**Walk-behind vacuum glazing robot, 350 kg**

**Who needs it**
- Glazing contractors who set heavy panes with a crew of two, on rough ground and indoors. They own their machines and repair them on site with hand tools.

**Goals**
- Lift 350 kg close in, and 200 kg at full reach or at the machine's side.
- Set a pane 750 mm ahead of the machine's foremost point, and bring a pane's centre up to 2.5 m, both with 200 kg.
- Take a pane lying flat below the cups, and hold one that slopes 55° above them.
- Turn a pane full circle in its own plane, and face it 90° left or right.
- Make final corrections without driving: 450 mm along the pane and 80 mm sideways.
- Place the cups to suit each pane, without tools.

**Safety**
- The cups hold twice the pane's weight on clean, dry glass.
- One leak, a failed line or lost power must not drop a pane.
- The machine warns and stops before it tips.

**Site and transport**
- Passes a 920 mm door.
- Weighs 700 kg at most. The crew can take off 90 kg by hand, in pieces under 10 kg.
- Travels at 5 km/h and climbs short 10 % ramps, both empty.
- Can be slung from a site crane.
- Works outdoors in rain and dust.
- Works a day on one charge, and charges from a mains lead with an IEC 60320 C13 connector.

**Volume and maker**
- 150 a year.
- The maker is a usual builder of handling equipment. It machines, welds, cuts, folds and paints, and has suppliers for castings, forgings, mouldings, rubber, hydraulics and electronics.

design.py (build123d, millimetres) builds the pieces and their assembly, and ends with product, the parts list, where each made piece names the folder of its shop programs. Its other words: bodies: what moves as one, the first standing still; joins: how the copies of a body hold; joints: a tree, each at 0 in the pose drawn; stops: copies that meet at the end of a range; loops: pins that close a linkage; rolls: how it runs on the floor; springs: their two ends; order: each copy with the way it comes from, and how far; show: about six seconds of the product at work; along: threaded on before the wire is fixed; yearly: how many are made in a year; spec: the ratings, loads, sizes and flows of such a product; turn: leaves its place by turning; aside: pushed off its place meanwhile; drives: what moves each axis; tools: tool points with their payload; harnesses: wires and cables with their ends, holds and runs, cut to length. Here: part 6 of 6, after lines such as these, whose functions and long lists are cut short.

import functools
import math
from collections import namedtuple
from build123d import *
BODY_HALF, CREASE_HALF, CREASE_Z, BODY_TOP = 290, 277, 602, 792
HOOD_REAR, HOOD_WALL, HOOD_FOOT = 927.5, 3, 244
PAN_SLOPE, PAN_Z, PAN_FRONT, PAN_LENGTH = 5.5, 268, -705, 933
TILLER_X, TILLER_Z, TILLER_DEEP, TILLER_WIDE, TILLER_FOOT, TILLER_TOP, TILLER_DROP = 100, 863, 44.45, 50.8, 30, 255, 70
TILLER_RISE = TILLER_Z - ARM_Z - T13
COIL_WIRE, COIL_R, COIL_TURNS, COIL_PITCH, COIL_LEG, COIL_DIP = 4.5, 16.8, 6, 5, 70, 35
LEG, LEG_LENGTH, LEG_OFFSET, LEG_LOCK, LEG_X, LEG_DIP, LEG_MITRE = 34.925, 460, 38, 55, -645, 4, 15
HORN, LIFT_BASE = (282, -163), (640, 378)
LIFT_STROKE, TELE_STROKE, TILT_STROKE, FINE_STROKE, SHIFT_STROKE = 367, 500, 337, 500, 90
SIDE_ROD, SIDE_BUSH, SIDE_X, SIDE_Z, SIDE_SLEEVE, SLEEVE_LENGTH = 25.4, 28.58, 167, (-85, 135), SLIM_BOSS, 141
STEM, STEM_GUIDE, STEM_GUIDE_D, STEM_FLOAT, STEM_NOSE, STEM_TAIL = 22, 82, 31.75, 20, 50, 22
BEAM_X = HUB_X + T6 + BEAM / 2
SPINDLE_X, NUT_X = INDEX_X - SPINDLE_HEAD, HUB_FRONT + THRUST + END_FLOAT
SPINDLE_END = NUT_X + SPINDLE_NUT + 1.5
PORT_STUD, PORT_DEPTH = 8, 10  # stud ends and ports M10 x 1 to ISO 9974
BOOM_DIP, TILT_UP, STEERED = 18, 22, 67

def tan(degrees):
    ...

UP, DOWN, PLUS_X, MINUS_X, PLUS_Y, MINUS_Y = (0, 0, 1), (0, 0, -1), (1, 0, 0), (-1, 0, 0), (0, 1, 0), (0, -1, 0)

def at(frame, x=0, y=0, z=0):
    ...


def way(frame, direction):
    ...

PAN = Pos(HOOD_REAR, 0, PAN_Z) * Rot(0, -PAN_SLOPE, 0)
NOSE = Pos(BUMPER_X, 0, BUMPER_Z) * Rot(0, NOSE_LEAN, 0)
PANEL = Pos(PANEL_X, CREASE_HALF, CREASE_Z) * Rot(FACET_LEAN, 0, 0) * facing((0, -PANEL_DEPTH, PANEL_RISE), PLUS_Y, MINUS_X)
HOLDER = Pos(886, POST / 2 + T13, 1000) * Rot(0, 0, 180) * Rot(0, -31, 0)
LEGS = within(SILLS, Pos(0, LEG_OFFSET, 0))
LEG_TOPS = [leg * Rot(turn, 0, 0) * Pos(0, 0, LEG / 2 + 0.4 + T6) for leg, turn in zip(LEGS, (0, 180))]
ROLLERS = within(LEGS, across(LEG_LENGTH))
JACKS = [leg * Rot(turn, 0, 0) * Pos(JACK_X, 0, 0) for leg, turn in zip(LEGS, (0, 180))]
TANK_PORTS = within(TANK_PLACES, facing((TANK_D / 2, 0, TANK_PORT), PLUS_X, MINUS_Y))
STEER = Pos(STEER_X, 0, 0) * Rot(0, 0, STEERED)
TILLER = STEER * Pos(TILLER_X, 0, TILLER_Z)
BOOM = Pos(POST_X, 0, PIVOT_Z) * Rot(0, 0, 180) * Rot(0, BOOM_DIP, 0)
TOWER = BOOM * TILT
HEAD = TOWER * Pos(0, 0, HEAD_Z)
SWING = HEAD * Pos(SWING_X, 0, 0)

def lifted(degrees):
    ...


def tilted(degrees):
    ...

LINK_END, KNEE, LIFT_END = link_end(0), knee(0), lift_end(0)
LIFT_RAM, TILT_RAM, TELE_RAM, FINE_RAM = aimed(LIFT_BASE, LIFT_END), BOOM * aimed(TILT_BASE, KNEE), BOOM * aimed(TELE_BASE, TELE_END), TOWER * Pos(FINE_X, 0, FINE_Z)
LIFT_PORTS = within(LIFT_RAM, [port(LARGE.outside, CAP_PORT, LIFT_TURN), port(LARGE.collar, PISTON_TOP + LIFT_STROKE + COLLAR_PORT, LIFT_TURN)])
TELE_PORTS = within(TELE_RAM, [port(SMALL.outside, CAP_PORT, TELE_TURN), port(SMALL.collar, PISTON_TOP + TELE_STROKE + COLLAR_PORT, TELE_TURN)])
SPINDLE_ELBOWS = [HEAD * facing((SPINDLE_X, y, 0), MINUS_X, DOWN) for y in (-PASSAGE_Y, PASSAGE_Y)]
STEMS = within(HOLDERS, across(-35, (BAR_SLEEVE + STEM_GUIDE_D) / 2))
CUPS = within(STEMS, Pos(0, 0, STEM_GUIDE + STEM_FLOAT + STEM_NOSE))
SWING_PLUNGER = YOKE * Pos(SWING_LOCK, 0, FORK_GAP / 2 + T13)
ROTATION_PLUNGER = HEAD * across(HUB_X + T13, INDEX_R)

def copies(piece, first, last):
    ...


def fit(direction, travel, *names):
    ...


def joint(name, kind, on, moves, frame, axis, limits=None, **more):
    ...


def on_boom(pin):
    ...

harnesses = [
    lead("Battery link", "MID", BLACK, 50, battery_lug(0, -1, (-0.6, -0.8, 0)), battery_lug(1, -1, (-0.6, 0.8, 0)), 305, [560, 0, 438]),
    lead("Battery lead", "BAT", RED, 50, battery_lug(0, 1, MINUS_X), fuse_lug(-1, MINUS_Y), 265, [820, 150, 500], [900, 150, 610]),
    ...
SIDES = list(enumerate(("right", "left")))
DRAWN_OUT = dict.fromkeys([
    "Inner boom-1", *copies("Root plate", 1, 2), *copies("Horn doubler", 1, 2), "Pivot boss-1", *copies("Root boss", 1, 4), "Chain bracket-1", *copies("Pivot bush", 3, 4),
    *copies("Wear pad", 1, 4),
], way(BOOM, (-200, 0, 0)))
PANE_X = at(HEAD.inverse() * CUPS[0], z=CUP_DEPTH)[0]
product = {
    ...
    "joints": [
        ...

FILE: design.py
        joint("side shift", "slide", "carriage", "slide", TOWER * Pos(SIDE_X, 0, SIDE_Z[1]), PLUS_Y, [-SHIFT_STROKE / 2, SHIFT_STROKE / 2]),
        # With the beam level, the slide is first shifted 30 or more toward that side, so that the beam passes the carriage.
        joint("swing", "hinge", "slide", "yoke", SWING, UP, [-90, 90], after={"swing lock": 10, "lift cylinder stroke": lifted(20)}, holds_by=["Swing lock pin-1", "Swing sector-1"]),
        joint("swing lock", "slide", "yoke", "swing lock", SWING_PLUNGER, UP, [0, 10], holds_by=["Swing plunger-1", "Swing lock pin-1"]),
        # It has no stop, and can be turned on past either end on its union
        joint("rotation", "hinge", "yoke", "cup frame", HEAD * Pos(BEAM_X, 0, 0), PLUS_X, [-180, 180], after={"rotation lock": 10, "lift cylinder stroke": lifted(20)}, holds_by=["Index pin-1", "Index disc-1"]),
        joint("rotation lock", "slide", "cup frame", "rotation lock", ROTATION_PLUNGER, UP, [0, 10], holds_by=["Index plunger-1", "Index pin-1"]),
        *[joint(f"cup {k} float", "slide", "cup frame", f"cup {k}", stem * Pos(0, 0, STEM_GUIDE / 2), DOWN, [0, STEM_FLOAT]) for k, stem in enumerate(STEMS, 1)],
        *[joint(f"{side} lock pin", "slide", "chassis", f"{side} lock pin", LEG_TOPS[k] * Pos(LEG_LOCK, 0, -20), UP, [0, 62], comes_out=True) for k, side in SIDES],
        *[joint(f"{side} stabiliser", "hinge", "chassis", f"{side} stabiliser", LEGS[k], UP, [0, 90], after={f"{side} lock pin": 62}, holds_by=[f"Ball lock pin-{k + 1}", f"Stabiliser arm-{k + 1}"]) for k, side in SIDES],
        *[joint(f"{side} roller", "hinge", f"{side} stabiliser", f"{side} roller", ROLLERS[k] * Pos(0, 0, 20), UP) for k, side in SIDES],
    ],
    "loops": [
        {"between": ["lift rod", "boom"], "at": at(on_boom(HORN)), "axis": PLUS_Y},
        {"between": ["links", "tower"], "at": at(on_boom(LINK_END)), "axis": PLUS_Y},
        {"between": ["tilt rod", "links"], "at": at(on_boom(KNEE)), "axis": PLUS_Y},
    ],
    "stops": [
        *[{"joint": "steering", "at": lock - STEERED, "between": ["Tiller arm-1", "Post-1"]} for lock in (-90, 90)],
        *[{"joint": "tiller", "at": end, "between": ["Tiller cheek-1", "Tiller arm-1"]} for end in (0, TILLER_DROP)],
        *[{"joint": f"cup {k} float", "at": end, "between": [f"{piece}-{k}", f"Stem guide-{k}"]} for k in range(1, 5) for end, piece in ((0, "Stem washer"), (STEM_FLOAT, "Cup stem"))],
        *[{"joint": f"{side} stabiliser", "at": 90, "between": [f"Stabiliser arm-{k + 1}", "Floor pan-1"]} for k, side in SIDES],
    ],
    "springs": [
        {"copy": "Tiller spring-1", "from": ["steering", at(TILLER, 20, -14, COIL_WIRE / 2 - TILLER_RISE)], "to": ["tiller", at(TILLER, -COIL_R, 14, COIL_LEG)]},
        *[{"copy": f"Cup spring-{k}", "from": ["cup frame", at(stem, z=STEM_GUIDE)], "to": [f"cup {k}", at(cup)]} for k, (stem, cup) in enumerate(zip(STEMS, CUPS), 1)],
    ],
    # The cylinders are rated at 200 bar and relieve at 250. Pilot-operated checks are their brakes; if a hose fails, the burst valve in the port holds the load.
    # Telescope and fine lift state their pull. Lift and tilt state their push, and pull with 41 and 51 kN
    "drives": [
        *[{"joint": f"{side} wheel", "by": ["Transaxle-1", f"Half shaft-{k + 1}"], "rated": 45, "peak": 150, "speed": 465, "brake": True} for k, side in SIDES],
        {"joint": "lift cylinder stroke", "by": ["Lift cylinder barrel-1", "Lift piston rod-1"], "rated": 51000, "peak": 64000, "speed": 19, "brake": True},
        {"joint": "telescope", "by": ["Telescope cylinder barrel-1", "Telescope piston rod-1"], "rated": 15000, "peak": 18500, "speed": 44, "brake": True},
        {"joint": "tilt cylinder stroke", "by": ["Tilt cylinder barrel-1", "Tilt piston rod-1"], "rated": 51000, "peak": 64000, "speed": 16, "brake": True},
        {"joint": "fine lift", "by": ["Telescope cylinder barrel-2", "Tower piston rod-1"], "rated": 15000, "peak": 18500, "speed": 40, "brake": True},
        {"joint": "side shift", "by": ["Shift actuator-1", "Shift actuator rod-1"], "rated": 2400, "peak": 4000, "speed": 5, "brake": True},
    ],
    "tools": [{"on": "Frame hub-1", "at": at(HEAD, PANE_X), "payload_kg": 350}],
    "rolls": {"along": MINUS_X, "wheels": [["right wheel", "Front tyre-1"], ["left wheel", "Front tyre-2"]]},
    "harnesses": harnesses,
    "order": [
        {"put": ["Floor pan-1"]},
        *fit(UP, 200, "Cross member-1", "Post-1"),
        *fit(DOWN, 200, "Steering housing-1"),
        *fit(UP, 200, *copies("Spine", 1, 2), *copies("Spine boss", 1, 2), *copies("Frame rail", 1, 2), "Bulkhead-1", "Battery cleat-1"),
        *fit(UP, 200, *copies("Battery cleat", 2, 6), "Threaded boss-1"),
        *fit(MINUS_X, 60, "Bumper-1", *copies("Sling lug", 1, 2)),
        *fit(UP, 100, *copies("Nose tab", 1, 2), *copies("Axle seat", 1, 2), *copies("Axle gusset", 1, 2), "Shelf-1"),
        *fit(UP, 220, "Steering plate-1"),
        *fit(MINUS_X, 60, "Gauge panel-1"),
        *fit(PLUS_Y, 60, "Hoop-1"),
        *fit(MINUS_Y, 60, "Hoop-2"),
        *fit(MINUS_X, 60, "Board shield-1"),
        *fit(UP, 60, *copies("Hood tab", 1, 2)),
        *fit(PLUS_Y, 60, "Post cheek-1"),
        *fit(MINUS_Y, 60, "Post cheek-2"),
        *fit(UP, 200, "Post cap-1"),
        *fit(PLUS_Y, 60, "Lifting ring-1"),
        *fit(MINUS_Y, 60, "Lifting ring-2"),
        *fit(PLUS_Y, 60, "Remote holder-1", *copies("Remote cradle", 1, 2)),
        *fit(UP, 100, *copies("Tail weight", 1, 2), "Pan cap-1"),
        {"group": "deck", "steps": [{"put": ["Deck-1"]}, *fit(DOWN, 40, *copies("Hood tab", 3, 4))]},
        *fit(UP, 300, "Tail skirt-1", "@deck"),
        *fit(PLUS_X, 60, *copies("Weight peg", 1, 2)),
        *fit(way(LEGS[0], PLUS_Y), 60, *copies("Stabiliser plate", 1, 2)),
        *fit(way(LEGS[1], PLUS_Y), 60, *copies("Stabiliser plate", 3, 4)),
        *fit(UP, 30, "Column bush-1"),
        {"put": ["Bearing outer ring-1", "Bearing inner ring-1"], "path": [[0, 0, 42], [0, 78, 0], [-200, 0, 0], [0, 0, 400]]},
        {"group": "column", "steps": [
            {"put": ["Steering column-1"]},
            *fit(UP, 60, "Tiller arm-1", *copies("Tiller lug", 1, 2)),
        ]},
        {"put": ["@column"], "path": [[0, 0, 450]]},
        {"group": "fork", "steps": [
            {"put": ["Fork crown-1"]},
            *fit(UP, 60, "Kingpin-1"),
            *fit(way(STEER, PLUS_Y), 60, "Fork cheek-1"),
            *fit(way(STEER, MINUS_Y), 60, "Fork cheek-2"),
            {"put": ["Bearing outer ring-2", "Bearing inner ring-2"], "from": UP, "travel": 200},
            *fit(UP, 200, "Bearing spacer-1", "Load cell-1"),
        ]},
        *fit(DOWN, 230, "@fork"),
        {"put": ["Cross bolt-1"], "path": [[0, 100, 0], [-200, 0, 0], [0, 0, 800]]},
        {"put": ["Cross bolt nut-1"], "path": [[0, -100, 0], [-200, 0, 0], [0, 0, 800]]},
        {"put": ["Rear wheel centre-1", "Rear tyre-1"], "from": DOWN, "travel": 200},
        {"put": ["Rear wheel centre-2", "Rear tyre-2"], "from": DOWN, "travel": 200},
        *fit(DOWN, 200, "Wheel spacer-1"),
        *fit(way(STEER, MINUS_Y), 300, "Rear axle-1"),
        *fit(way(STEER, MINUS_Y), 30, "End disc-1"),
        *fit(way(STEER, PLUS_Y), 30, "End disc-2"),
        *fit(way(STEER, MINUS_Y), 30, "Disc screw, thread lock-1"),
        *fit(way(STEER, PLUS_Y), 30, "Disc screw, thread lock-2"),
        *fit(PLUS_X, 20, "Motor cable grommet-1"),
        {"put": ["Siren-1"], "path": [[100, 0, 0], [0, 0, 200]]},
        *fit(PLUS_X, 60, *copies("Siren screw, nylon patch", 1, 2)),
        {"put": ["Transaxle-1", "Half shaft-1", "Half shaft-2"], "from": DOWN, "travel": 200},
        *fit(UP, 40, *copies("Axle screw", 1, 4)),
        {"group": "vacuum tanks", "steps": [
            {"put": ["Tank end-1"]},
            *fit(MINUS_Y, 60, *copies("Vacuum tank", 1, 2), "Tank end-2"),
            *fit(way(TANK_PORTS[0], UP), 30, *copies("Port boss", 1, 2), *copies("Elbow", 1, 2)),
            *fit(DOWN, 30, *copies("Port boss", 3, 4), *copies("Port plug", 1, 2)),
        ]},
        *fit(UP, 150, "@vacuum tanks"),
        *fit(PLUS_Y, 20, "Tank screw-1"),
        *fit(MINUS_Y, 20, "Tank screw-2"),
        *fit(PLUS_Y, 20, "Tank screw-3"),
        *fit(MINUS_Y, 20, "Tank screw-4"),
        *fit(PLUS_Y, 90, "Wheel hub-1"),
        *fit(MINUS_Y, 90, "Wheel hub-2"),
        *fit(PLUS_Y, 30, "End disc-3"),
        *fit(MINUS_Y, 30, "End disc-4"),
        *fit(PLUS_Y, 30, "Disc screw, thread lock-3"),
        *fit(MINUS_Y, 30, "Disc screw, thread lock-4"),
        {"put": ["Front rim-1", "Front tyre-1"], "from": PLUS_Y, "travel": 200},
        {"put": ["Front rim-2", "Front tyre-2"], "from": MINUS_Y, "travel": 200},
        *fit(PLUS_Y, 30, *copies("Wheel bolt, thread lock", 1, 4)),
        *fit(MINUS_Y, 30, *copies("Wheel bolt, thread lock", 5, 8)),
        {"group": "right stabiliser", "steps": [
            {"put": ["Stabiliser arm-1"]},
            *fit(way(LEGS[0], PLUS_X), 400, "Stabiliser sleeve-1"),
            *fit(way(JACKS[0], UP), 60, "Foot boss-1"),
            *fit(way(JACKS[0], DOWN), 160, "Stabiliser foot-1"),
            *fit(way(LEGS[0], PLUS_X), 60, "Roller axle-1", "Stabiliser roller-1", "End disc-5", "Disc screw, thread lock-5"),
        ]},
        *fit(way(LEGS[0], PLUS_Y), 120, "@right stabiliser"),
        {"group": "left stabiliser", "steps": [
            {"put": ["Stabiliser arm-2"]},
            *fit(way(LEGS[1], PLUS_X), 400, "Stabiliser sleeve-2"),
            *fit(way(JACKS[1], UP), 60, "Foot boss-2"),
            *fit(way(JACKS[1], DOWN), 160, "Stabiliser foot-2"),
            *fit(way(LEGS[1], PLUS_X), 60, "Roller axle-2", "Stabiliser roller-2", "End disc-6", "Disc screw, thread lock-6"),
        ]},
        *fit(way(LEGS[1], PLUS_Y), 120, "@left stabiliser"),
        *fit(way(LEGS[0], UP), 70, "Stabiliser bolt-1"),
        *fit(way(LEGS[1], DOWN), 70, "Stabiliser bolt-2"),
        *fit(way(LEGS[0], DOWN), 30, "Stabiliser nut-1"),
        *fit(way(LEGS[1], UP), 30, "Stabiliser nut-2"),
        *fit(way(LEGS[0], UP), 70, "Ball lock pin-1"),
        *fit(way(LEGS[1], DOWN), 70, "Ball lock pin-2"),
        {"group": "lift cylinder", "steps": [
            {"put": ["Lift cylinder barrel-1"]},
            *fit(way(LIFT_RAM, DOWN), 30, "Large cap-1"),
            *fit(way(LIFT_RAM, UP), 30, "Large collar-1"),
            *fit(way(LIFT_RAM, DOWN), 30, "Cylinder eye-1"),
            *fit(way(LIFT_RAM, PLUS_X), 30, *copies("Port boss", 5, 6)),
            *fit(MINUS_Y, 40, "Pivot bush-1"),
            {"group": "lift rod", "steps": [
                {"put": ["Lift piston rod-1"]},
                *fit(way(LIFT_RAM, UP), 30, "Cylinder eye-2"),
                *fit(MINUS_Y, 40, "Pivot bush-2"),
                {"group": "lift gland", "steps": [
                    {"put": ["Large gland-1"]},
                    *fit(way(LIFT_RAM, DOWN), 30, "Large rod seal-1"),
                    *fit(way(LIFT_RAM, UP), 30, "Large wiper-1"),
                    *fit(way(LIFT_RAM, DOWN), 30, "Large gland O-ring-1"),
                ]},
                *fit(way(LIFT_RAM, DOWN), 600, "@lift gland"),
                {"group": "lift piston", "steps": [
                    {"put": ["Large piston-1"]},
                    *fit(way(LIFT_RAM, UP), 20, "Large piston O-ring-1"),
                    *fit(way(LIFT_RAM, DOWN), 50, "Large piston seal-1"),
                ]},
                *fit(way(LIFT_RAM, DOWN), 50, "@lift piston"),
                *fit(way(LIFT_RAM, DOWN), 50, "Piston screw, thread lock-1"),
            ]},
            *fit(way(LIFT_RAM, UP), 600, "@lift rod"),
            *fit(way(LIFT_RAM, PLUS_X), 30, *copies("Hose burst valve", 1, 2)),
        ]},
        *fit(way(LIFT_RAM, UP), 200, "@lift cylinder"),
        *fit(MINUS_Y, 120, "Base pin-1"),
        *fit(MINUS_Y, 30, "End disc-9"),
        *fit(PLUS_Y, 30, "End disc-10"),
        *fit(MINUS_Y, 30, "Disc screw, thread lock-9"),
        *fit(PLUS_Y, 30, "Disc screw, thread lock-10"),
        {"put": ["Battery-1"], "path": [[-35 * tan(PAN_SLOPE), 0, 35], [-5, 0, 0], [0, 0, 75], [-300, 0, 0], [0, 0, 900]]},
        {"put": ["Battery-2"], "path": [[-35 * tan(PAN_SLOPE), 0, 35], [-5, 0, 0], [0, 0, 75], [-300, 0, 0], [0, 0, 900]]},
        *fit(way(PAN, UP), 30, "Battery rod-1"),
        *fit(way(PAN, UP), 60, "Battery bar-1"),
        *fit(way(PAN, UP), 40, "Battery nut-1"),
        *fit(MINUS_X, 30, "Traction controller-1", "Main contactor-1", "Main fuse-1", "Fuse block-1"),
        *fit(MINUS_X, 160, *copies("Small screw, thread lock", 1, 10)),
        *fit(MINUS_X, 30, *copies("Board standoff", 1, 6), "Main board-1", *copies("Board screw", 1, 6)),
        *fit(way(PANEL, UP), 60, *copies("Vacuum gauge", 1, 2)),
        *fit(way(PANEL, DOWN), 30, "Isolator-1"),
        *fit(way(PANEL, UP), 30, "Isolator nut-1"),
        *fit(UP, 300, "Cable bracket-1"),
        *fit(PLUS_X, 60, *copies("Mount screw, thread lock", 21, 22)),
        *fit(UP, 40, *copies("Cable gland", 1, 2)),
        *fit(PLUS_X, 40, "Cable gland-3"),
        *fit(PLUS_Y, 20, "Grommet-1"),
        *fit(UP, 200, "Power pack-1"),
        *fit(UP, 30, *copies("Mount screw, thread lock", 1, 4)),
        *fit(UP, 200, "Valve block-1"),
        *fit(UP, 30, *copies("Mount screw, thread lock", 5, 8), *copies("Hose nipple", 1, 10)),
        *fit(PLUS_Y, 30, *copies("Elbow", 3, 4)),
        {"group": "vacuum pump", "steps": [
            {"put": ["Vacuum pump-1"]},
            *fit(PLUS_Y, 30, "Pump fitting-1"),
        ]},
        *fit(UP, 200, "@vacuum pump"),
        *[{"group": f"vacuum valve {k}", "steps": [{"put": [f"Vacuum valve-{k}"]}, *fit(PLUS_X, 30, f"Vacuum filter-{k}")]} for k in (1, 2)],
        *fit(UP, 200, "@vacuum valve 1", "@vacuum valve 2"),
        *fit(UP, 30, *copies("Mount screw, thread lock", 9, 16), *copies("Vacuum switch", 1, 2)),
        *fit(PLUS_Y, 20, "Button screw-9"),
        *fit(MINUS_Y, 20, "Button screw-10"),
        *fit(UP, 100, "Charger-1"),
        *fit(UP, 20, *copies("Mount screw, thread lock", 17, 20)),
        *fit(PLUS_X, 220, *copies("Counterweight", 1, 14)),
        *fit(PLUS_X, 40, *copies("Weight washer", 1, 2), *copies("Star knob", 1, 2)),
        *fit(UP, 100, "Tiller spring-1"),
        {"group": "tiller", "steps": [
            {"put": ["Tiller tube-1"]},
            *fit(way(STEER, PLUS_Y), 30, "Tiller cheek-1"),
            *fit(way(STEER, MINUS_Y), 30, "Tiller cheek-2"),
            *fit(way(STEER, PLUS_Y), 30, "Tiller switch-1", *copies("Switch screw, thread lock", 1, 2)),
            *fit(way(STEER, PLUS_X), 20, "Clip 4-1", "Short button screw-19"),
            {"put": ["Tiller head-1", "Belly switch-1", "Throttle-1", "Throttle-2"], "from": UP, "travel": 60},
            *fit(way(STEER, PLUS_Y), 20, "Button screw-1"),
            *fit(way(STEER, MINUS_Y), 20, "Button screw-2"),
        ]},
        *fit(UP, 120, "@tiller"),
        *fit(way(STEER, MINUS_Y), 90, "Tiller pin-1"),
        *fit(way(STEER, MINUS_Y), 30, "End disc-7"),
        *fit(way(STEER, PLUS_Y), 30, "End disc-8"),
        *fit(way(STEER, MINUS_Y), 30, "Disc screw, thread lock-7"),
        *fit(way(STEER, PLUS_Y), 30, "Disc screw, thread lock-8"),
        *fit(MINUS_X, 20, "Clip 30-1", "Short button screw-1"),
        *fit(UP, 20, "Clip 22-2", "Clip 14-3", "Clip 7-1"),
        *fit(way(PAN, UP), 20, "Clip 22-3", *copies("Clip 14", 4, 5)),
        *fit(MINUS_X, 20, "Clip 11-1"),
        *fit(way(STEER, MINUS_X), 20, "Clip 7-2"),
        *fit(MINUS_X, 20, *copies("Clip 7", 3, 4), "Short button screw-18"),
        *fit(UP, 20, *copies("Short button screw", 8, 10)),
        *fit(way(PAN, UP), 20, *copies("Short button screw", 11, 13)),
        *fit(MINUS_X, 20, *copies("Short button screw", 14, 15)),
        *fit(way(STEER, MINUS_X), 20, "Short button screw-16"),
        {"put": ["Hood-1"], "turn": {"at": [HOOD_REAR, 0, BODY_TOP], "axis": PLUS_Y, "angle": 25}, "path": [[-300, 0, 30], [-200, 0, 400]]},
        *fit(UP, 20, "Hood washer-1"),
        *fit(way(NOSE, MINUS_X), 20, "Hood washer-2"),
        *fit(UP, 20, "Hood washer-3"),
        *fit(way(NOSE, MINUS_X), 20, "Hood washer-4"),
        *fit(UP, 20, "Cover screw-1"),
        *fit(way(NOSE, MINUS_X), 20, "Cover screw-2"),
        *fit(UP, 20, "Cover screw-3"),
        *fit(way(NOSE, MINUS_X), 20, "Cover screw-4"),
        *fit(way(PANEL, UP), 40, "Isolator key-1"),
        {"group": "boom", "steps": [
            {"put": ["Inner boom-1"]},
            *fit(MINUS_Y, 60, "Root plate-1"),
            *fit(PLUS_Y, 60, "Root plate-2"),
            *fit(way(BOOM, DOWN), 180, *copies("Horn doubler", 1, 2)),
            *fit(PLUS_Y, 120, "Pivot boss-1"),
            *fit(way(BOOM, DOWN), 60, *copies("Root boss", 1, 2)),
            *fit(way(BOOM, UP), 60, *copies("Root boss", 3, 4)),
            *fit(MINUS_Y, 60, "Chain bracket-1"),
            *fit(PLUS_Y, 40, "Pivot bush-3"),
            *fit(MINUS_Y, 40, "Pivot bush-4"),
            *fit(way(BOOM, UP), 20, "Wear pad-1"),
            *fit(PLUS_Y, 20, "Wear pad-2"),
            *fit(way(BOOM, DOWN), 20, "Wear pad-3"),
            *fit(MINUS_Y, 20, "Wear pad-4"),
            {"group": "outer boom", "steps": [
                {"put": ["Outer boom-1"]},
                *fit(way(BOOM, PLUS_X), 30, "Nose cap-1"),
                *fit(way(BOOM, UP), 60, *copies("Telescope lug", 1, 2), *copies("Root boss", 5, 6), "Rocker boss-1"),
                *fit(MINUS_Y, 60, "Nose plate-1"),
                *fit(PLUS_Y, 60, "Nose plate-2"),
                *fit(PLUS_Y, 180, "Tilt boss-1"),
                *fit(way(BOOM, DOWN), 60, *copies("Tilt lug", 1, 2), *copies("Root boss", 7, 8), "Chain tray-1"),
                *fit(PLUS_Y, 40, "Pivot bush-5"),
                *fit(MINUS_Y, 40, "Pivot bush-6"),
                *fit(PLUS_Y, 40, "Pivot bush-7"),
                *fit(MINUS_Y, 40, "Pivot bush-8"),
            ]},
            *fit(way(BOOM, PLUS_X), 850, "@outer boom"),
            {"group": "upper mouth pad", "steps": [{"put": ["Pad frame-1"]}, *fit(way(BOOM, DOWN), 20, "Mouth pad-1")]},
            {"put": ["@upper mouth pad"], "from": way(BOOM, MINUS_X), "travel": 180, "aside": DRAWN_OUT},
            {"group": "lower mouth pad", "steps": [{"put": ["Pad frame-2"]}, *fit(way(BOOM, UP), 20, "Mouth pad-2")]},
            {"put": ["@lower mouth pad"], "from": way(BOOM, MINUS_X), "travel": 140, "aside": DRAWN_OUT},
            *fit(way(BOOM, UP), 14, *copies("Button screw", 3, 5)),
            *fit(way(BOOM, DOWN), 14, *copies("Button screw", 6, 8)),
            *fit(MINUS_Y, 25, "Side pad-1"),
            *fit(PLUS_Y, 25, "Side pad-2"),
            *fit(MINUS_Y, 25, "Side pad-3"),
            *fit(PLUS_Y, 25, "Side pad-4"),
            *fit(MINUS_Y, 25, "Side pad-5"),
            *fit(PLUS_Y, 25, "Side pad-6"),
            *fit(MINUS_Y, 80, "Pad plate-1"),
            *fit(PLUS_Y, 80, "Pad plate-2"),
            *fit(MINUS_Y, 20, *copies("Cover screw", 5, 12)),
            *fit(PLUS_Y, 20, *copies("Cover screw", 13, 20)),
        ]},
        *fit(UP, 300, "@boom"),
        *fit(MINUS_Y, 130, "Pivot pin-1"),
        *fit(PLUS_Y, 30, "End disc-11"),
        *fit(MINUS_Y, 30, "End disc-12"),
        *fit(PLUS_Y, 30, "Disc screw, thread lock-11"),
        *fit(MINUS_Y, 30, "Disc screw, thread lock-12"),
        *fit(PLUS_Y, 100, "Root pin-1"),
        *fit(PLUS_Y, 30, "End disc-13"),
        *fit(MINUS_Y, 30, "End disc-14"),
        *fit(PLUS_Y, 30, "Disc screw, thread lock-13"),
        *fit(MINUS_Y, 30, "Disc screw, thread lock-14"),
        {"group": "telescope cylinder", "steps": [
            {"put": ["Telescope cylinder barrel-1"]},
            *fit(way(BOOM, MINUS_X), 30, "Small cap-1"),
            *fit(way(BOOM, PLUS_X), 30, "Small collar-1"),
            *fit(way(BOOM, MINUS_X), 30, "Cylinder eye-3"),
            *fit(way(TELE_PORTS[0], UP), 30, *copies("Port boss", 7, 8)),
            *fit(PLUS_Y, 40, "Pivot bush-9"),
            {"group": "telescope rod", "steps": [
                {"put": ["Telescope piston rod-1"]},
                *fit(way(BOOM, PLUS_X), 30, "Cylinder eye-4"),
                *fit(PLUS_Y, 40, "Pivot bush-10"),
                {"group": "telescope gland", "steps": [
                    {"put": ["Small gland-1"]},
                    *fit(way(BOOM, MINUS_X), 30, "Small rod seal-1"),
                    *fit(way(BOOM, PLUS_X), 30, "Small wiper-1"),
                    *fit(way(BOOM, MINUS_X), 30, "Small gland O-ring-1"),
                ]},
                *fit(way(BOOM, MINUS_X), 600, "@telescope gland"),
                {"group": "telescope piston", "steps": [
                    {"put": ["Small piston-1"]},
                    *fit(way(BOOM, PLUS_X), 20, "Small piston O-ring-1"),
                    *fit(way(BOOM, MINUS_X), 50, "Small piston seal-1"),
                ]},
                *fit(way(BOOM, MINUS_X), 50, "@telescope piston"),
                *fit(way(BOOM, MINUS_X), 50, "Piston screw, thread lock-2"),
            ]},
            *fit(way(BOOM, PLUS_X), 600, "@telescope rod"),
            *fit(way(TELE_PORTS[0], UP), 30, *copies("Hose burst valve", 3, 4)),
        ]},
        *fit(way(BOOM, UP), 100, "@telescope cylinder"),
        *fit(PLUS_Y, 100, "Root pin-2"),
        *fit(PLUS_Y, 30, "End disc-15"),
        *fit(MINUS_Y, 30, "End disc-16"),
        *fit(PLUS_Y, 30, "Disc screw, thread lock-15"),
        *fit(MINUS_Y, 30, "Disc screw, thread lock-16"),
        *fit(PLUS_Y, 100, "Root pin-3"),
        *fit(PLUS_Y, 30, "End disc-17"),
        *fit(MINUS_Y, 30, "End disc-18"),
        *fit(PLUS_Y, 30, "Disc screw, thread lock-17"),
        *fit(MINUS_Y, 30, "Disc screw, thread lock-18"),
        {"group": "tilt cylinder", "steps": [
            {"put": ["Tilt cylinder barrel-1"]},
            *fit(way(TILT_RAM, DOWN), 30, "Large cap-2"),
            *fit(way(TILT_RAM, UP), 30, "Large collar-2"),
            *fit(way(TILT_RAM, DOWN), 30, "Cylinder eye-5"),
            *fit(PLUS_Y, 30, *copies("Port boss", 9, 10)),
            *fit(PLUS_Y, 40, "Pivot bush-11"),
            {"group": "tilt rod", "steps": [
                {"put": ["Tilt piston rod-1"]},
                *fit(way(TILT_RAM, UP), 30, "Knee boss-1"),
                *fit(PLUS_Y, 40, "Pivot bush-12"),
                *fit(MINUS_Y, 40, "Pivot bush-13"),
                {"group": "tilt gland", "steps": [
                    {"put": ["Large gland-2"]},
                    *fit(way(TILT_RAM, DOWN), 30, "Large rod seal-2"),
                    *fit(way(TILT_RAM, UP), 30, "Large wiper-2"),
                    *fit(way(TILT_RAM, DOWN), 30, "Large gland O-ring-2"),
                ]},
                *fit(way(TILT_RAM, DOWN), 600, "@tilt gland"),
                {"group": "tilt piston", "steps": [
                    {"put": ["Large piston-2"]},
                    *fit(way(TILT_RAM, UP), 20, "Large piston O-ring-2"),
                    *fit(way(TILT_RAM, DOWN), 50, "Large piston seal-2"),
                ]},
                *fit(way(TILT_RAM, DOWN), 50, "@tilt piston"),
                *fit(way(TILT_RAM, DOWN), 50, "Piston screw, thread lock-3"),
            ]},
            *fit(way(TILT_RAM, UP), 600, "@tilt rod"),
            *fit(PLUS_Y, 30, *copies("Hose burst valve", 5, 6)),
        ]},
        *fit(way(TILT_RAM, UP), 850, "@tilt cylinder"),
        *fit(PLUS_Y, 100, "Root pin-4"),
        *fit(PLUS_Y, 30, "End disc-19"),
        *fit(MINUS_Y, 30, "End disc-20"),
        *fit(PLUS_Y, 30, "Disc screw, thread lock-19"),
        *fit(MINUS_Y, 30, "Disc screw, thread lock-20"),
        {"put": ["Energy chain fixed run-1", "Energy chain moving run-1"], "from": MINUS_Y, "travel": 80},
        *fit(way(BOOM, DOWN), 20, *copies("Small screw, thread lock", 11, 14)),
        *fit(PLUS_Y, 150, "Rocker pin-1"),
        *fit(MINUS_Y, 30, "Rocker-1"),
        *fit(PLUS_Y, 30, "Rocker-2"),
        *fit(MINUS_Y, 30, "Link bush-1"),
        *fit(PLUS_Y, 30, "Link bush-2", "End disc-21"),
        *fit(MINUS_Y, 30, "End disc-22"),
        *fit(PLUS_Y, 30, "Disc screw, thread lock-21"),
        *fit(MINUS_Y, 30, "Disc screw, thread lock-22"),
        *fit(PLUS_Y, 180, "Knee pin-1"),
        *fit(MINUS_Y, 30, "Tilt link-1"),
        *fit(PLUS_Y, 30, "Tilt link-2"),
        *fit(MINUS_Y, 30, "Link bush-3"),
        *fit(PLUS_Y, 30, "Link bush-4", "End disc-23"),
        *fit(MINUS_Y, 30, "End disc-24"),
        *fit(PLUS_Y, 30, "Disc screw, thread lock-23"),
        *fit(MINUS_Y, 30, "Disc screw, thread lock-24"),
        {"group": "tower", "steps": [
            {"put": ["Tower foot-1"]},
            *fit(MINUS_Y, 60, "Tower side-1"),
            *fit(PLUS_Y, 60, "Tower side-2"),
            *fit(way(TOWER, MINUS_X), 60, "Tower back-1"),
            *fit(way(TOWER, UP), 60, "Tower cap-1"),
        ]},
        *fit(way(TOWER, PLUS_X), 200, "@tower"),
        *fit(PLUS_Y, 200, "Tilt pin-1"),
        *fit(PLUS_Y, 30, "End disc-25"),
        *fit(MINUS_Y, 30, "End disc-26"),
        *fit(PLUS_Y, 30, "Disc screw, thread lock-25"),
        *fit(MINUS_Y, 30, "Disc screw, thread lock-26"),
        {"group": "carriage", "steps": [
            {"put": ["Carriage plate-1"]},
            *fit(way(TOWER, PLUS_X), 60, *copies("Mast rib", 1, 2)),
            *fit(MINUS_Y, 60, "Carriage end-1"),
            *fit(PLUS_Y, 60, "Carriage end-2"),
            *fit(way(TOWER, MINUS_X), 60, *copies("Guide block", 1, 4)),
            *fit(way(TOWER, UP), 60, *copies("Guide bush", 1, 4)),
            *fit(way(TOWER, PLUS_X), 30, *copies("Disc screw, thread lock", 27, 34)),
            {"group": "tower cylinder", "steps": [
                {"put": ["Telescope cylinder barrel-2"]},
                *fit(way(TOWER, DOWN), 30, "Small cap-2"),
                *fit(way(TOWER, UP), 30, "Small collar-2"),
                *fit(way(TOWER, DOWN), 30, "Cylinder foot-1"),
                *fit(way(TOWER, MINUS_X), 30, *copies("Port boss", 11, 12)),
                {"group": "tower rod", "steps": [
                    {"put": ["Tower piston rod-1"]},
                    *fit(way(TOWER, UP), 30, "Cylinder eye-6"),
                    *fit(PLUS_Y, 40, "Pivot bush-14"),
                    {"group": "tower gland", "steps": [
                        {"put": ["Small gland-2"]},
                        *fit(way(TOWER, DOWN), 30, "Small rod seal-2"),
                        *fit(way(TOWER, UP), 30, "Small wiper-2"),
                        *fit(way(TOWER, DOWN), 30, "Small gland O-ring-2"),
                    ]},
                    *fit(way(TOWER, DOWN), 600, "@tower gland"),
                    {"group": "tower piston", "steps": [
                        {"put": ["Small piston-2"]},
                        *fit(way(TOWER, UP), 20, "Small piston O-ring-2"),
                        *fit(way(TOWER, DOWN), 50, "Small piston seal-2"),
                    ]},
                    *fit(way(TOWER, DOWN), 50, "@tower piston"),
                    *fit(way(TOWER, DOWN), 50, "Piston screw, thread lock-4"),
                ]},
                *fit(way(TOWER, UP), 600, "@tower rod"),
                *fit(way(TOWER, MINUS_X), 30, "Hose burst valve-7"),
            ]},
            *fit(way(TOWER, MINUS_X), 120, "@tower cylinder"),
            *fit(PLUS_Y, 70, "Eye pin-1"),
            *fit(PLUS_Y, 30, "End disc-27"),
            *fit(MINUS_Y, 30, "End disc-28"),
            *fit(PLUS_Y, 30, "Disc screw, thread lock-35"),
            *fit(MINUS_Y, 30, "Disc screw, thread lock-36"),
            *fit(way(TOWER, UP), 250, *copies("Guide rod", 1, 2)),
            {"put": ["Shift actuator-1", "Shift actuator rod-1"], "from": way(TOWER, PLUS_X), "travel": 60},
            *fit(way(TOWER, PLUS_X), 60, "Actuator screw-1"),
            {"group": "slide", "steps": [
                {"put": ["Slide plate-1"]},
                *fit(way(TOWER, MINUS_X), 60, *copies("Side sleeve", 1, 2), "Slide rib-1"),
                *fit(way(TOWER, PLUS_X), 60, "Swing lug-1", "Swing sector-1"),
                *fit(way(TOWER, UP), 120, "Swing barrel-1"),
                *fit(way(TOWER, UP), 40, "Pivot bush-15"),
                *fit(way(TOWER, DOWN), 40, "Pivot bush-16"),
                *fit(PLUS_Y, 40, "Side bush-1"),
                *fit(MINUS_Y, 40, "Side bush-2"),
                *fit(PLUS_Y, 40, "Side bush-3"),
                *fit(MINUS_Y, 40, "Side bush-4"),
            ]},
            *fit(way(TOWER, PLUS_X), 80, "@slide"),
            *fit(PLUS_Y, 280, *copies("Side rod", 1, 2)),
            *fit(PLUS_Y, 30, "End disc-29"),
            *fit(MINUS_Y, 30, "End disc-30"),
            *fit(PLUS_Y, 30, "End disc-31"),
            *fit(MINUS_Y, 30, "End disc-32"),
            *fit(PLUS_Y, 30, "Disc screw, thread lock-37"),
            *fit(MINUS_Y, 30, "Disc screw, thread lock-38"),
            *fit(PLUS_Y, 30, "Disc screw, thread lock-39"),
            *fit(MINUS_Y, 30, "Disc screw, thread lock-40"),
            *fit(way(TOWER, PLUS_X), 40, "Actuator rod screw-1"),
        ]},
        *fit(way(TOWER, PLUS_X), 120, "@carriage"),
        *fit(way(TOWER, DOWN), 130, *copies("Rod bolt, thread lock", 1, 2)),
        *fit(way(TOWER, UP), 130, *copies("Rod sleeve", 1, 2), *copies("Rod bolt, thread lock", 3, 4)),
        *fit(way(TOWER, DOWN), 130, "Rod bolt, thread lock-5"),
        *fit(way(TOWER, MINUS_X), 30, "Hose burst valve-8"),
        *fit(PLUS_Y, 200, "Tilt pin-2"),
        *fit(PLUS_Y, 30, "End disc-33"),
        *fit(MINUS_Y, 30, "End disc-34"),
        *fit(PLUS_Y, 30, "Disc screw, thread lock-41"),
        *fit(MINUS_Y, 30, "Disc screw, thread lock-42"),
        *fit(way(TOWER, PLUS_X), 100, *copies("Swing thrust washer", 1, 2)),
        {"group": "yoke", "steps": [
            {"put": ["Index disc-1"]},
            *fit(way(TOWER, MINUS_X), 110, "Spindle-1"),
            *fit(way(TOWER, MINUS_X), 60, "Upper yoke plate-1", "Lower yoke plate-1"),
            *fit(way(TOWER, MINUS_X), 30, "Hose tab-1", *copies("Elbow", 5, 6)),
        ]},
        *fit(way(TOWER, PLUS_X), 120, "@yoke"),
        *fit(way(TOWER, UP), 150, "Swing pin-1"),
        *fit(way(TOWER, UP), 30, "End disc-35"),
        *fit(way(TOWER, DOWN), 30, "End disc-36"),
        *fit(way(TOWER, UP), 30, "Disc screw, thread lock-43"),
        *fit(way(TOWER, DOWN), 30, "Disc screw, thread lock-44"),
        {"put": ["Swing plunger-1", "Swing lock pin-1"], "from": way(TOWER, UP), "travel": 40},
        *fit(way(TOWER, PLUS_X), 100, "Hub thrust washer-1"),
        {"group": "beam", "steps": [
            {"put": ["Frame hub-1"]},
            *fit(way(TOWER, MINUS_X), 30, "Rear hub plate-1"),
            *fit(way(TOWER, PLUS_X), 30, "Plunger boss-1"),
            *fit(way(TOWER, UP), 80, "Beam arm-1"),
            *fit(way(TOWER, DOWN), 80, "Beam arm-2"),
            *fit(way(TOWER, PLUS_X), 30, "Front hub plate-1"),
            *fit(way(TOWER, PLUS_X), 40, "Hub bush-1"),
            *fit(way(TOWER, MINUS_X), 40, "Hub bush-2"),
        ]},
        *fit(way(TOWER, PLUS_X), 100, "@beam"),
        *fit(way(TOWER, PLUS_X), 30, "Hub thrust washer-2", "Spindle nut-1"),
        *fit(way(TOWER, PLUS_X), 20, "Union dowel-1"),
        {"put": ["Union housing-1", "Union core-1"], "from": way(TOWER, PLUS_X), "travel": 60},
        *fit(way(TOWER, PLUS_X), 80, "Union screw, thread lock-1"),
        *fit(way(TOWER, PLUS_X), 60, *copies("Small screw, thread lock", 15, 16)),
        {"put": ["Index plunger-1", "Index pin-1"], "from": way(TOWER, PLUS_X), "travel": 80},
        {"group": "cross sleeve 1", "steps": [
            {"put": ["Beam sleeve-1"]},
            *fit(way(TOWER, MINUS_X), 30, "Threaded boss-2"),
            *fit(way(TOWER, PLUS_X), 30, "Bar sleeve-1", "Threaded boss-3"),
        ]},
        *fit(way(TOWER, UP), 250, "@cross sleeve 1"),
        {"group": "cross sleeve 2", "steps": [
            {"put": ["Beam sleeve-2"]},
            *fit(way(TOWER, MINUS_X), 30, "Threaded boss-4"),
            *fit(way(TOWER, PLUS_X), 30, "Bar sleeve-2", "Threaded boss-5"),
        ]},
        *fit(way(TOWER, DOWN), 250, "@cross sleeve 2"),
        *fit(way(TOWER, MINUS_X), 25, *copies("Star knob", 3, 4)),
        *fit(MINUS_Y, 700, "Cup bar-1"),
        *fit(PLUS_Y, 700, "Cup bar-2"),
        *fit(way(TOWER, PLUS_X), 30, *copies("Star knob", 5, 6)),
        {"group": "cup holder 1", "steps": [
            {"put": ["Bar sleeve-3"]},
            *fit(way(TOWER, PLUS_X), 30, "Threaded boss-6"),
            *fit(way(TOWER, DOWN), 30, "Stem guide-1"),
        ]},
        *fit(PLUS_Y, 400, "@cup holder 1"),
        {"group": "cup holder 2", "steps": [
            {"put": ["Bar sleeve-4"]},
            *fit(way(TOWER, PLUS_X), 30, "Threaded boss-7"),
            *fit(way(TOWER, DOWN), 30, "Stem guide-2"),
        ]},
        *fit(MINUS_Y, 400, "@cup holder 2"),
        {"group": "cup holder 3", "steps": [
            {"put": ["Bar sleeve-5"]},
            *fit(way(TOWER, PLUS_X), 30, "Threaded boss-8"),
            *fit(way(TOWER, UP), 30, "Stem guide-3"),
        ]},
        *fit(PLUS_Y, 400, "@cup holder 3"),
        {"group": "cup holder 4", "steps": [
            {"put": ["Bar sleeve-6"]},
            *fit(way(TOWER, PLUS_X), 30, "Threaded boss-9"),
            *fit(way(TOWER, UP), 30, "Stem guide-4"),
        ]},
        *fit(MINUS_Y, 400, "@cup holder 4"),
        *fit(way(TOWER, PLUS_X), 30, *copies("Star knob", 7, 10)),
        *fit(way(TOWER, PLUS_X), 200, *copies("Cup spring", 1, 4), *copies("Cup stem", 1, 4)),
        *fit(way(TOWER, MINUS_X), 30, *copies("Stem washer", 1, 4), *copies("Stem nut, thread lock", 1, 4), *copies("Elbow", 7, 10)),
        {"put": ["Cup plate-1", "Suction cup seal-1"], "from": way(TOWER, PLUS_X), "travel": 40},
        {"put": ["Cup plate-2", "Suction cup seal-2"], "from": way(TOWER, PLUS_X), "travel": 40},
        {"put": ["Cup plate-3", "Suction cup seal-3"], "from": way(TOWER, PLUS_X), "travel": 40},
        {"put": ["Cup plate-4", "Suction cup seal-4"], "from": way(TOWER, PLUS_X), "travel": 40},
        *fit(way(TOWER, UP), 30, "Beam plug-1"),
        *fit(way(TOWER, DOWN), 30, "Beam plug-2"),
        *fit(MINUS_Y, 30, "Bar plug-1"),
        *fit(PLUS_Y, 30, *copies("Bar plug", 2, 3)),
        *fit(MINUS_Y, 30, "Bar plug-4"),
        *fit(way(TOWER, MINUS_X), 20, *copies("Short screw", 1, 6)),
        *fit(MINUS_Y, 20, "Clip 30-2"),
        *fit(PLUS_Y, 20, "Clip 26-1", "Clip 22-1", "Clip 16-1", *copies("Clip 14", 1, 2)),
        *fit(MINUS_Y, 20, "Short button screw-2"),
        *fit(PLUS_Y, 20, *copies("Short button screw", 3, 7), "Clip 16-2", "Short button screw-17"),
        {"put": ["Remote-1", *copies("Remote cap", 1, 2), "Stop button-1"], "path": [way(HOLDER, (0, 0, 30)), [0, 200, 0]]},
    ],
    "show": [
        {"move": {"steering": -STEERED, "tiller": 40}, "seconds": 1},
        {"move": {"roll": 500, "right rear wheel": 250, "left rear wheel": 250, "lift cylinder stroke": lifted(25), "tilt cylinder stroke": tilted(-29)}, "seconds": 1.5},
        {"move": {"rotation lock": 10, "swing lock": 10}, "seconds": 0.3},
        {"move": {"rotation": 90, "swing": 25}, "seconds": 1},
        {"move": {"swing": 0, "telescope": 400}, "seconds": 1},
        {"move": {"rotation lock": 0, "swing lock": 0, "fine lift": 400, "side shift": 45}, "seconds": 1},
        {"move": {"lift cylinder stroke": lifted(60), "tilt cylinder stroke": tilted(26), "side shift": -45, "fine lift": 250}, "seconds": 1.5},
    ],
    "spec": {"grams": 619000, "volts": 24, "watts": 2000, "use": "outdoor",
             "loads": [{"on": "Frame hub-1", "newtons": 3430, "way": DOWN, "at": at(HEAD, PANE_X)}, {"in": "Lift cylinder barrel-1", "bar": 250}, {"in": "Telescope cylinder barrel-1", "bar": 250}],
             "flows": [*[{"of": "oil", "bar": 250, "in": at(LIFT_PORTS[k], z=3), "out": at(LIFT_PORTS[k], z=-8), "bore": 3} for k in (0, 1)],
                       *[{"of": "air", "bar": -0.7, "in": at(place, z=-PORT_DEPTH), "out": at(place, z=SPINDLE_X - SPINDLE_END + 2), "bore": 5} for place in SPINDLE_ELBOWS],
                       {"of": "air", "bar": -0.7, "in": at(STEMS[0], z=PORT_DEPTH + 2 - STEM_TAIL), "out": at(CUPS[0], z=16), "bore": 5}]},
}
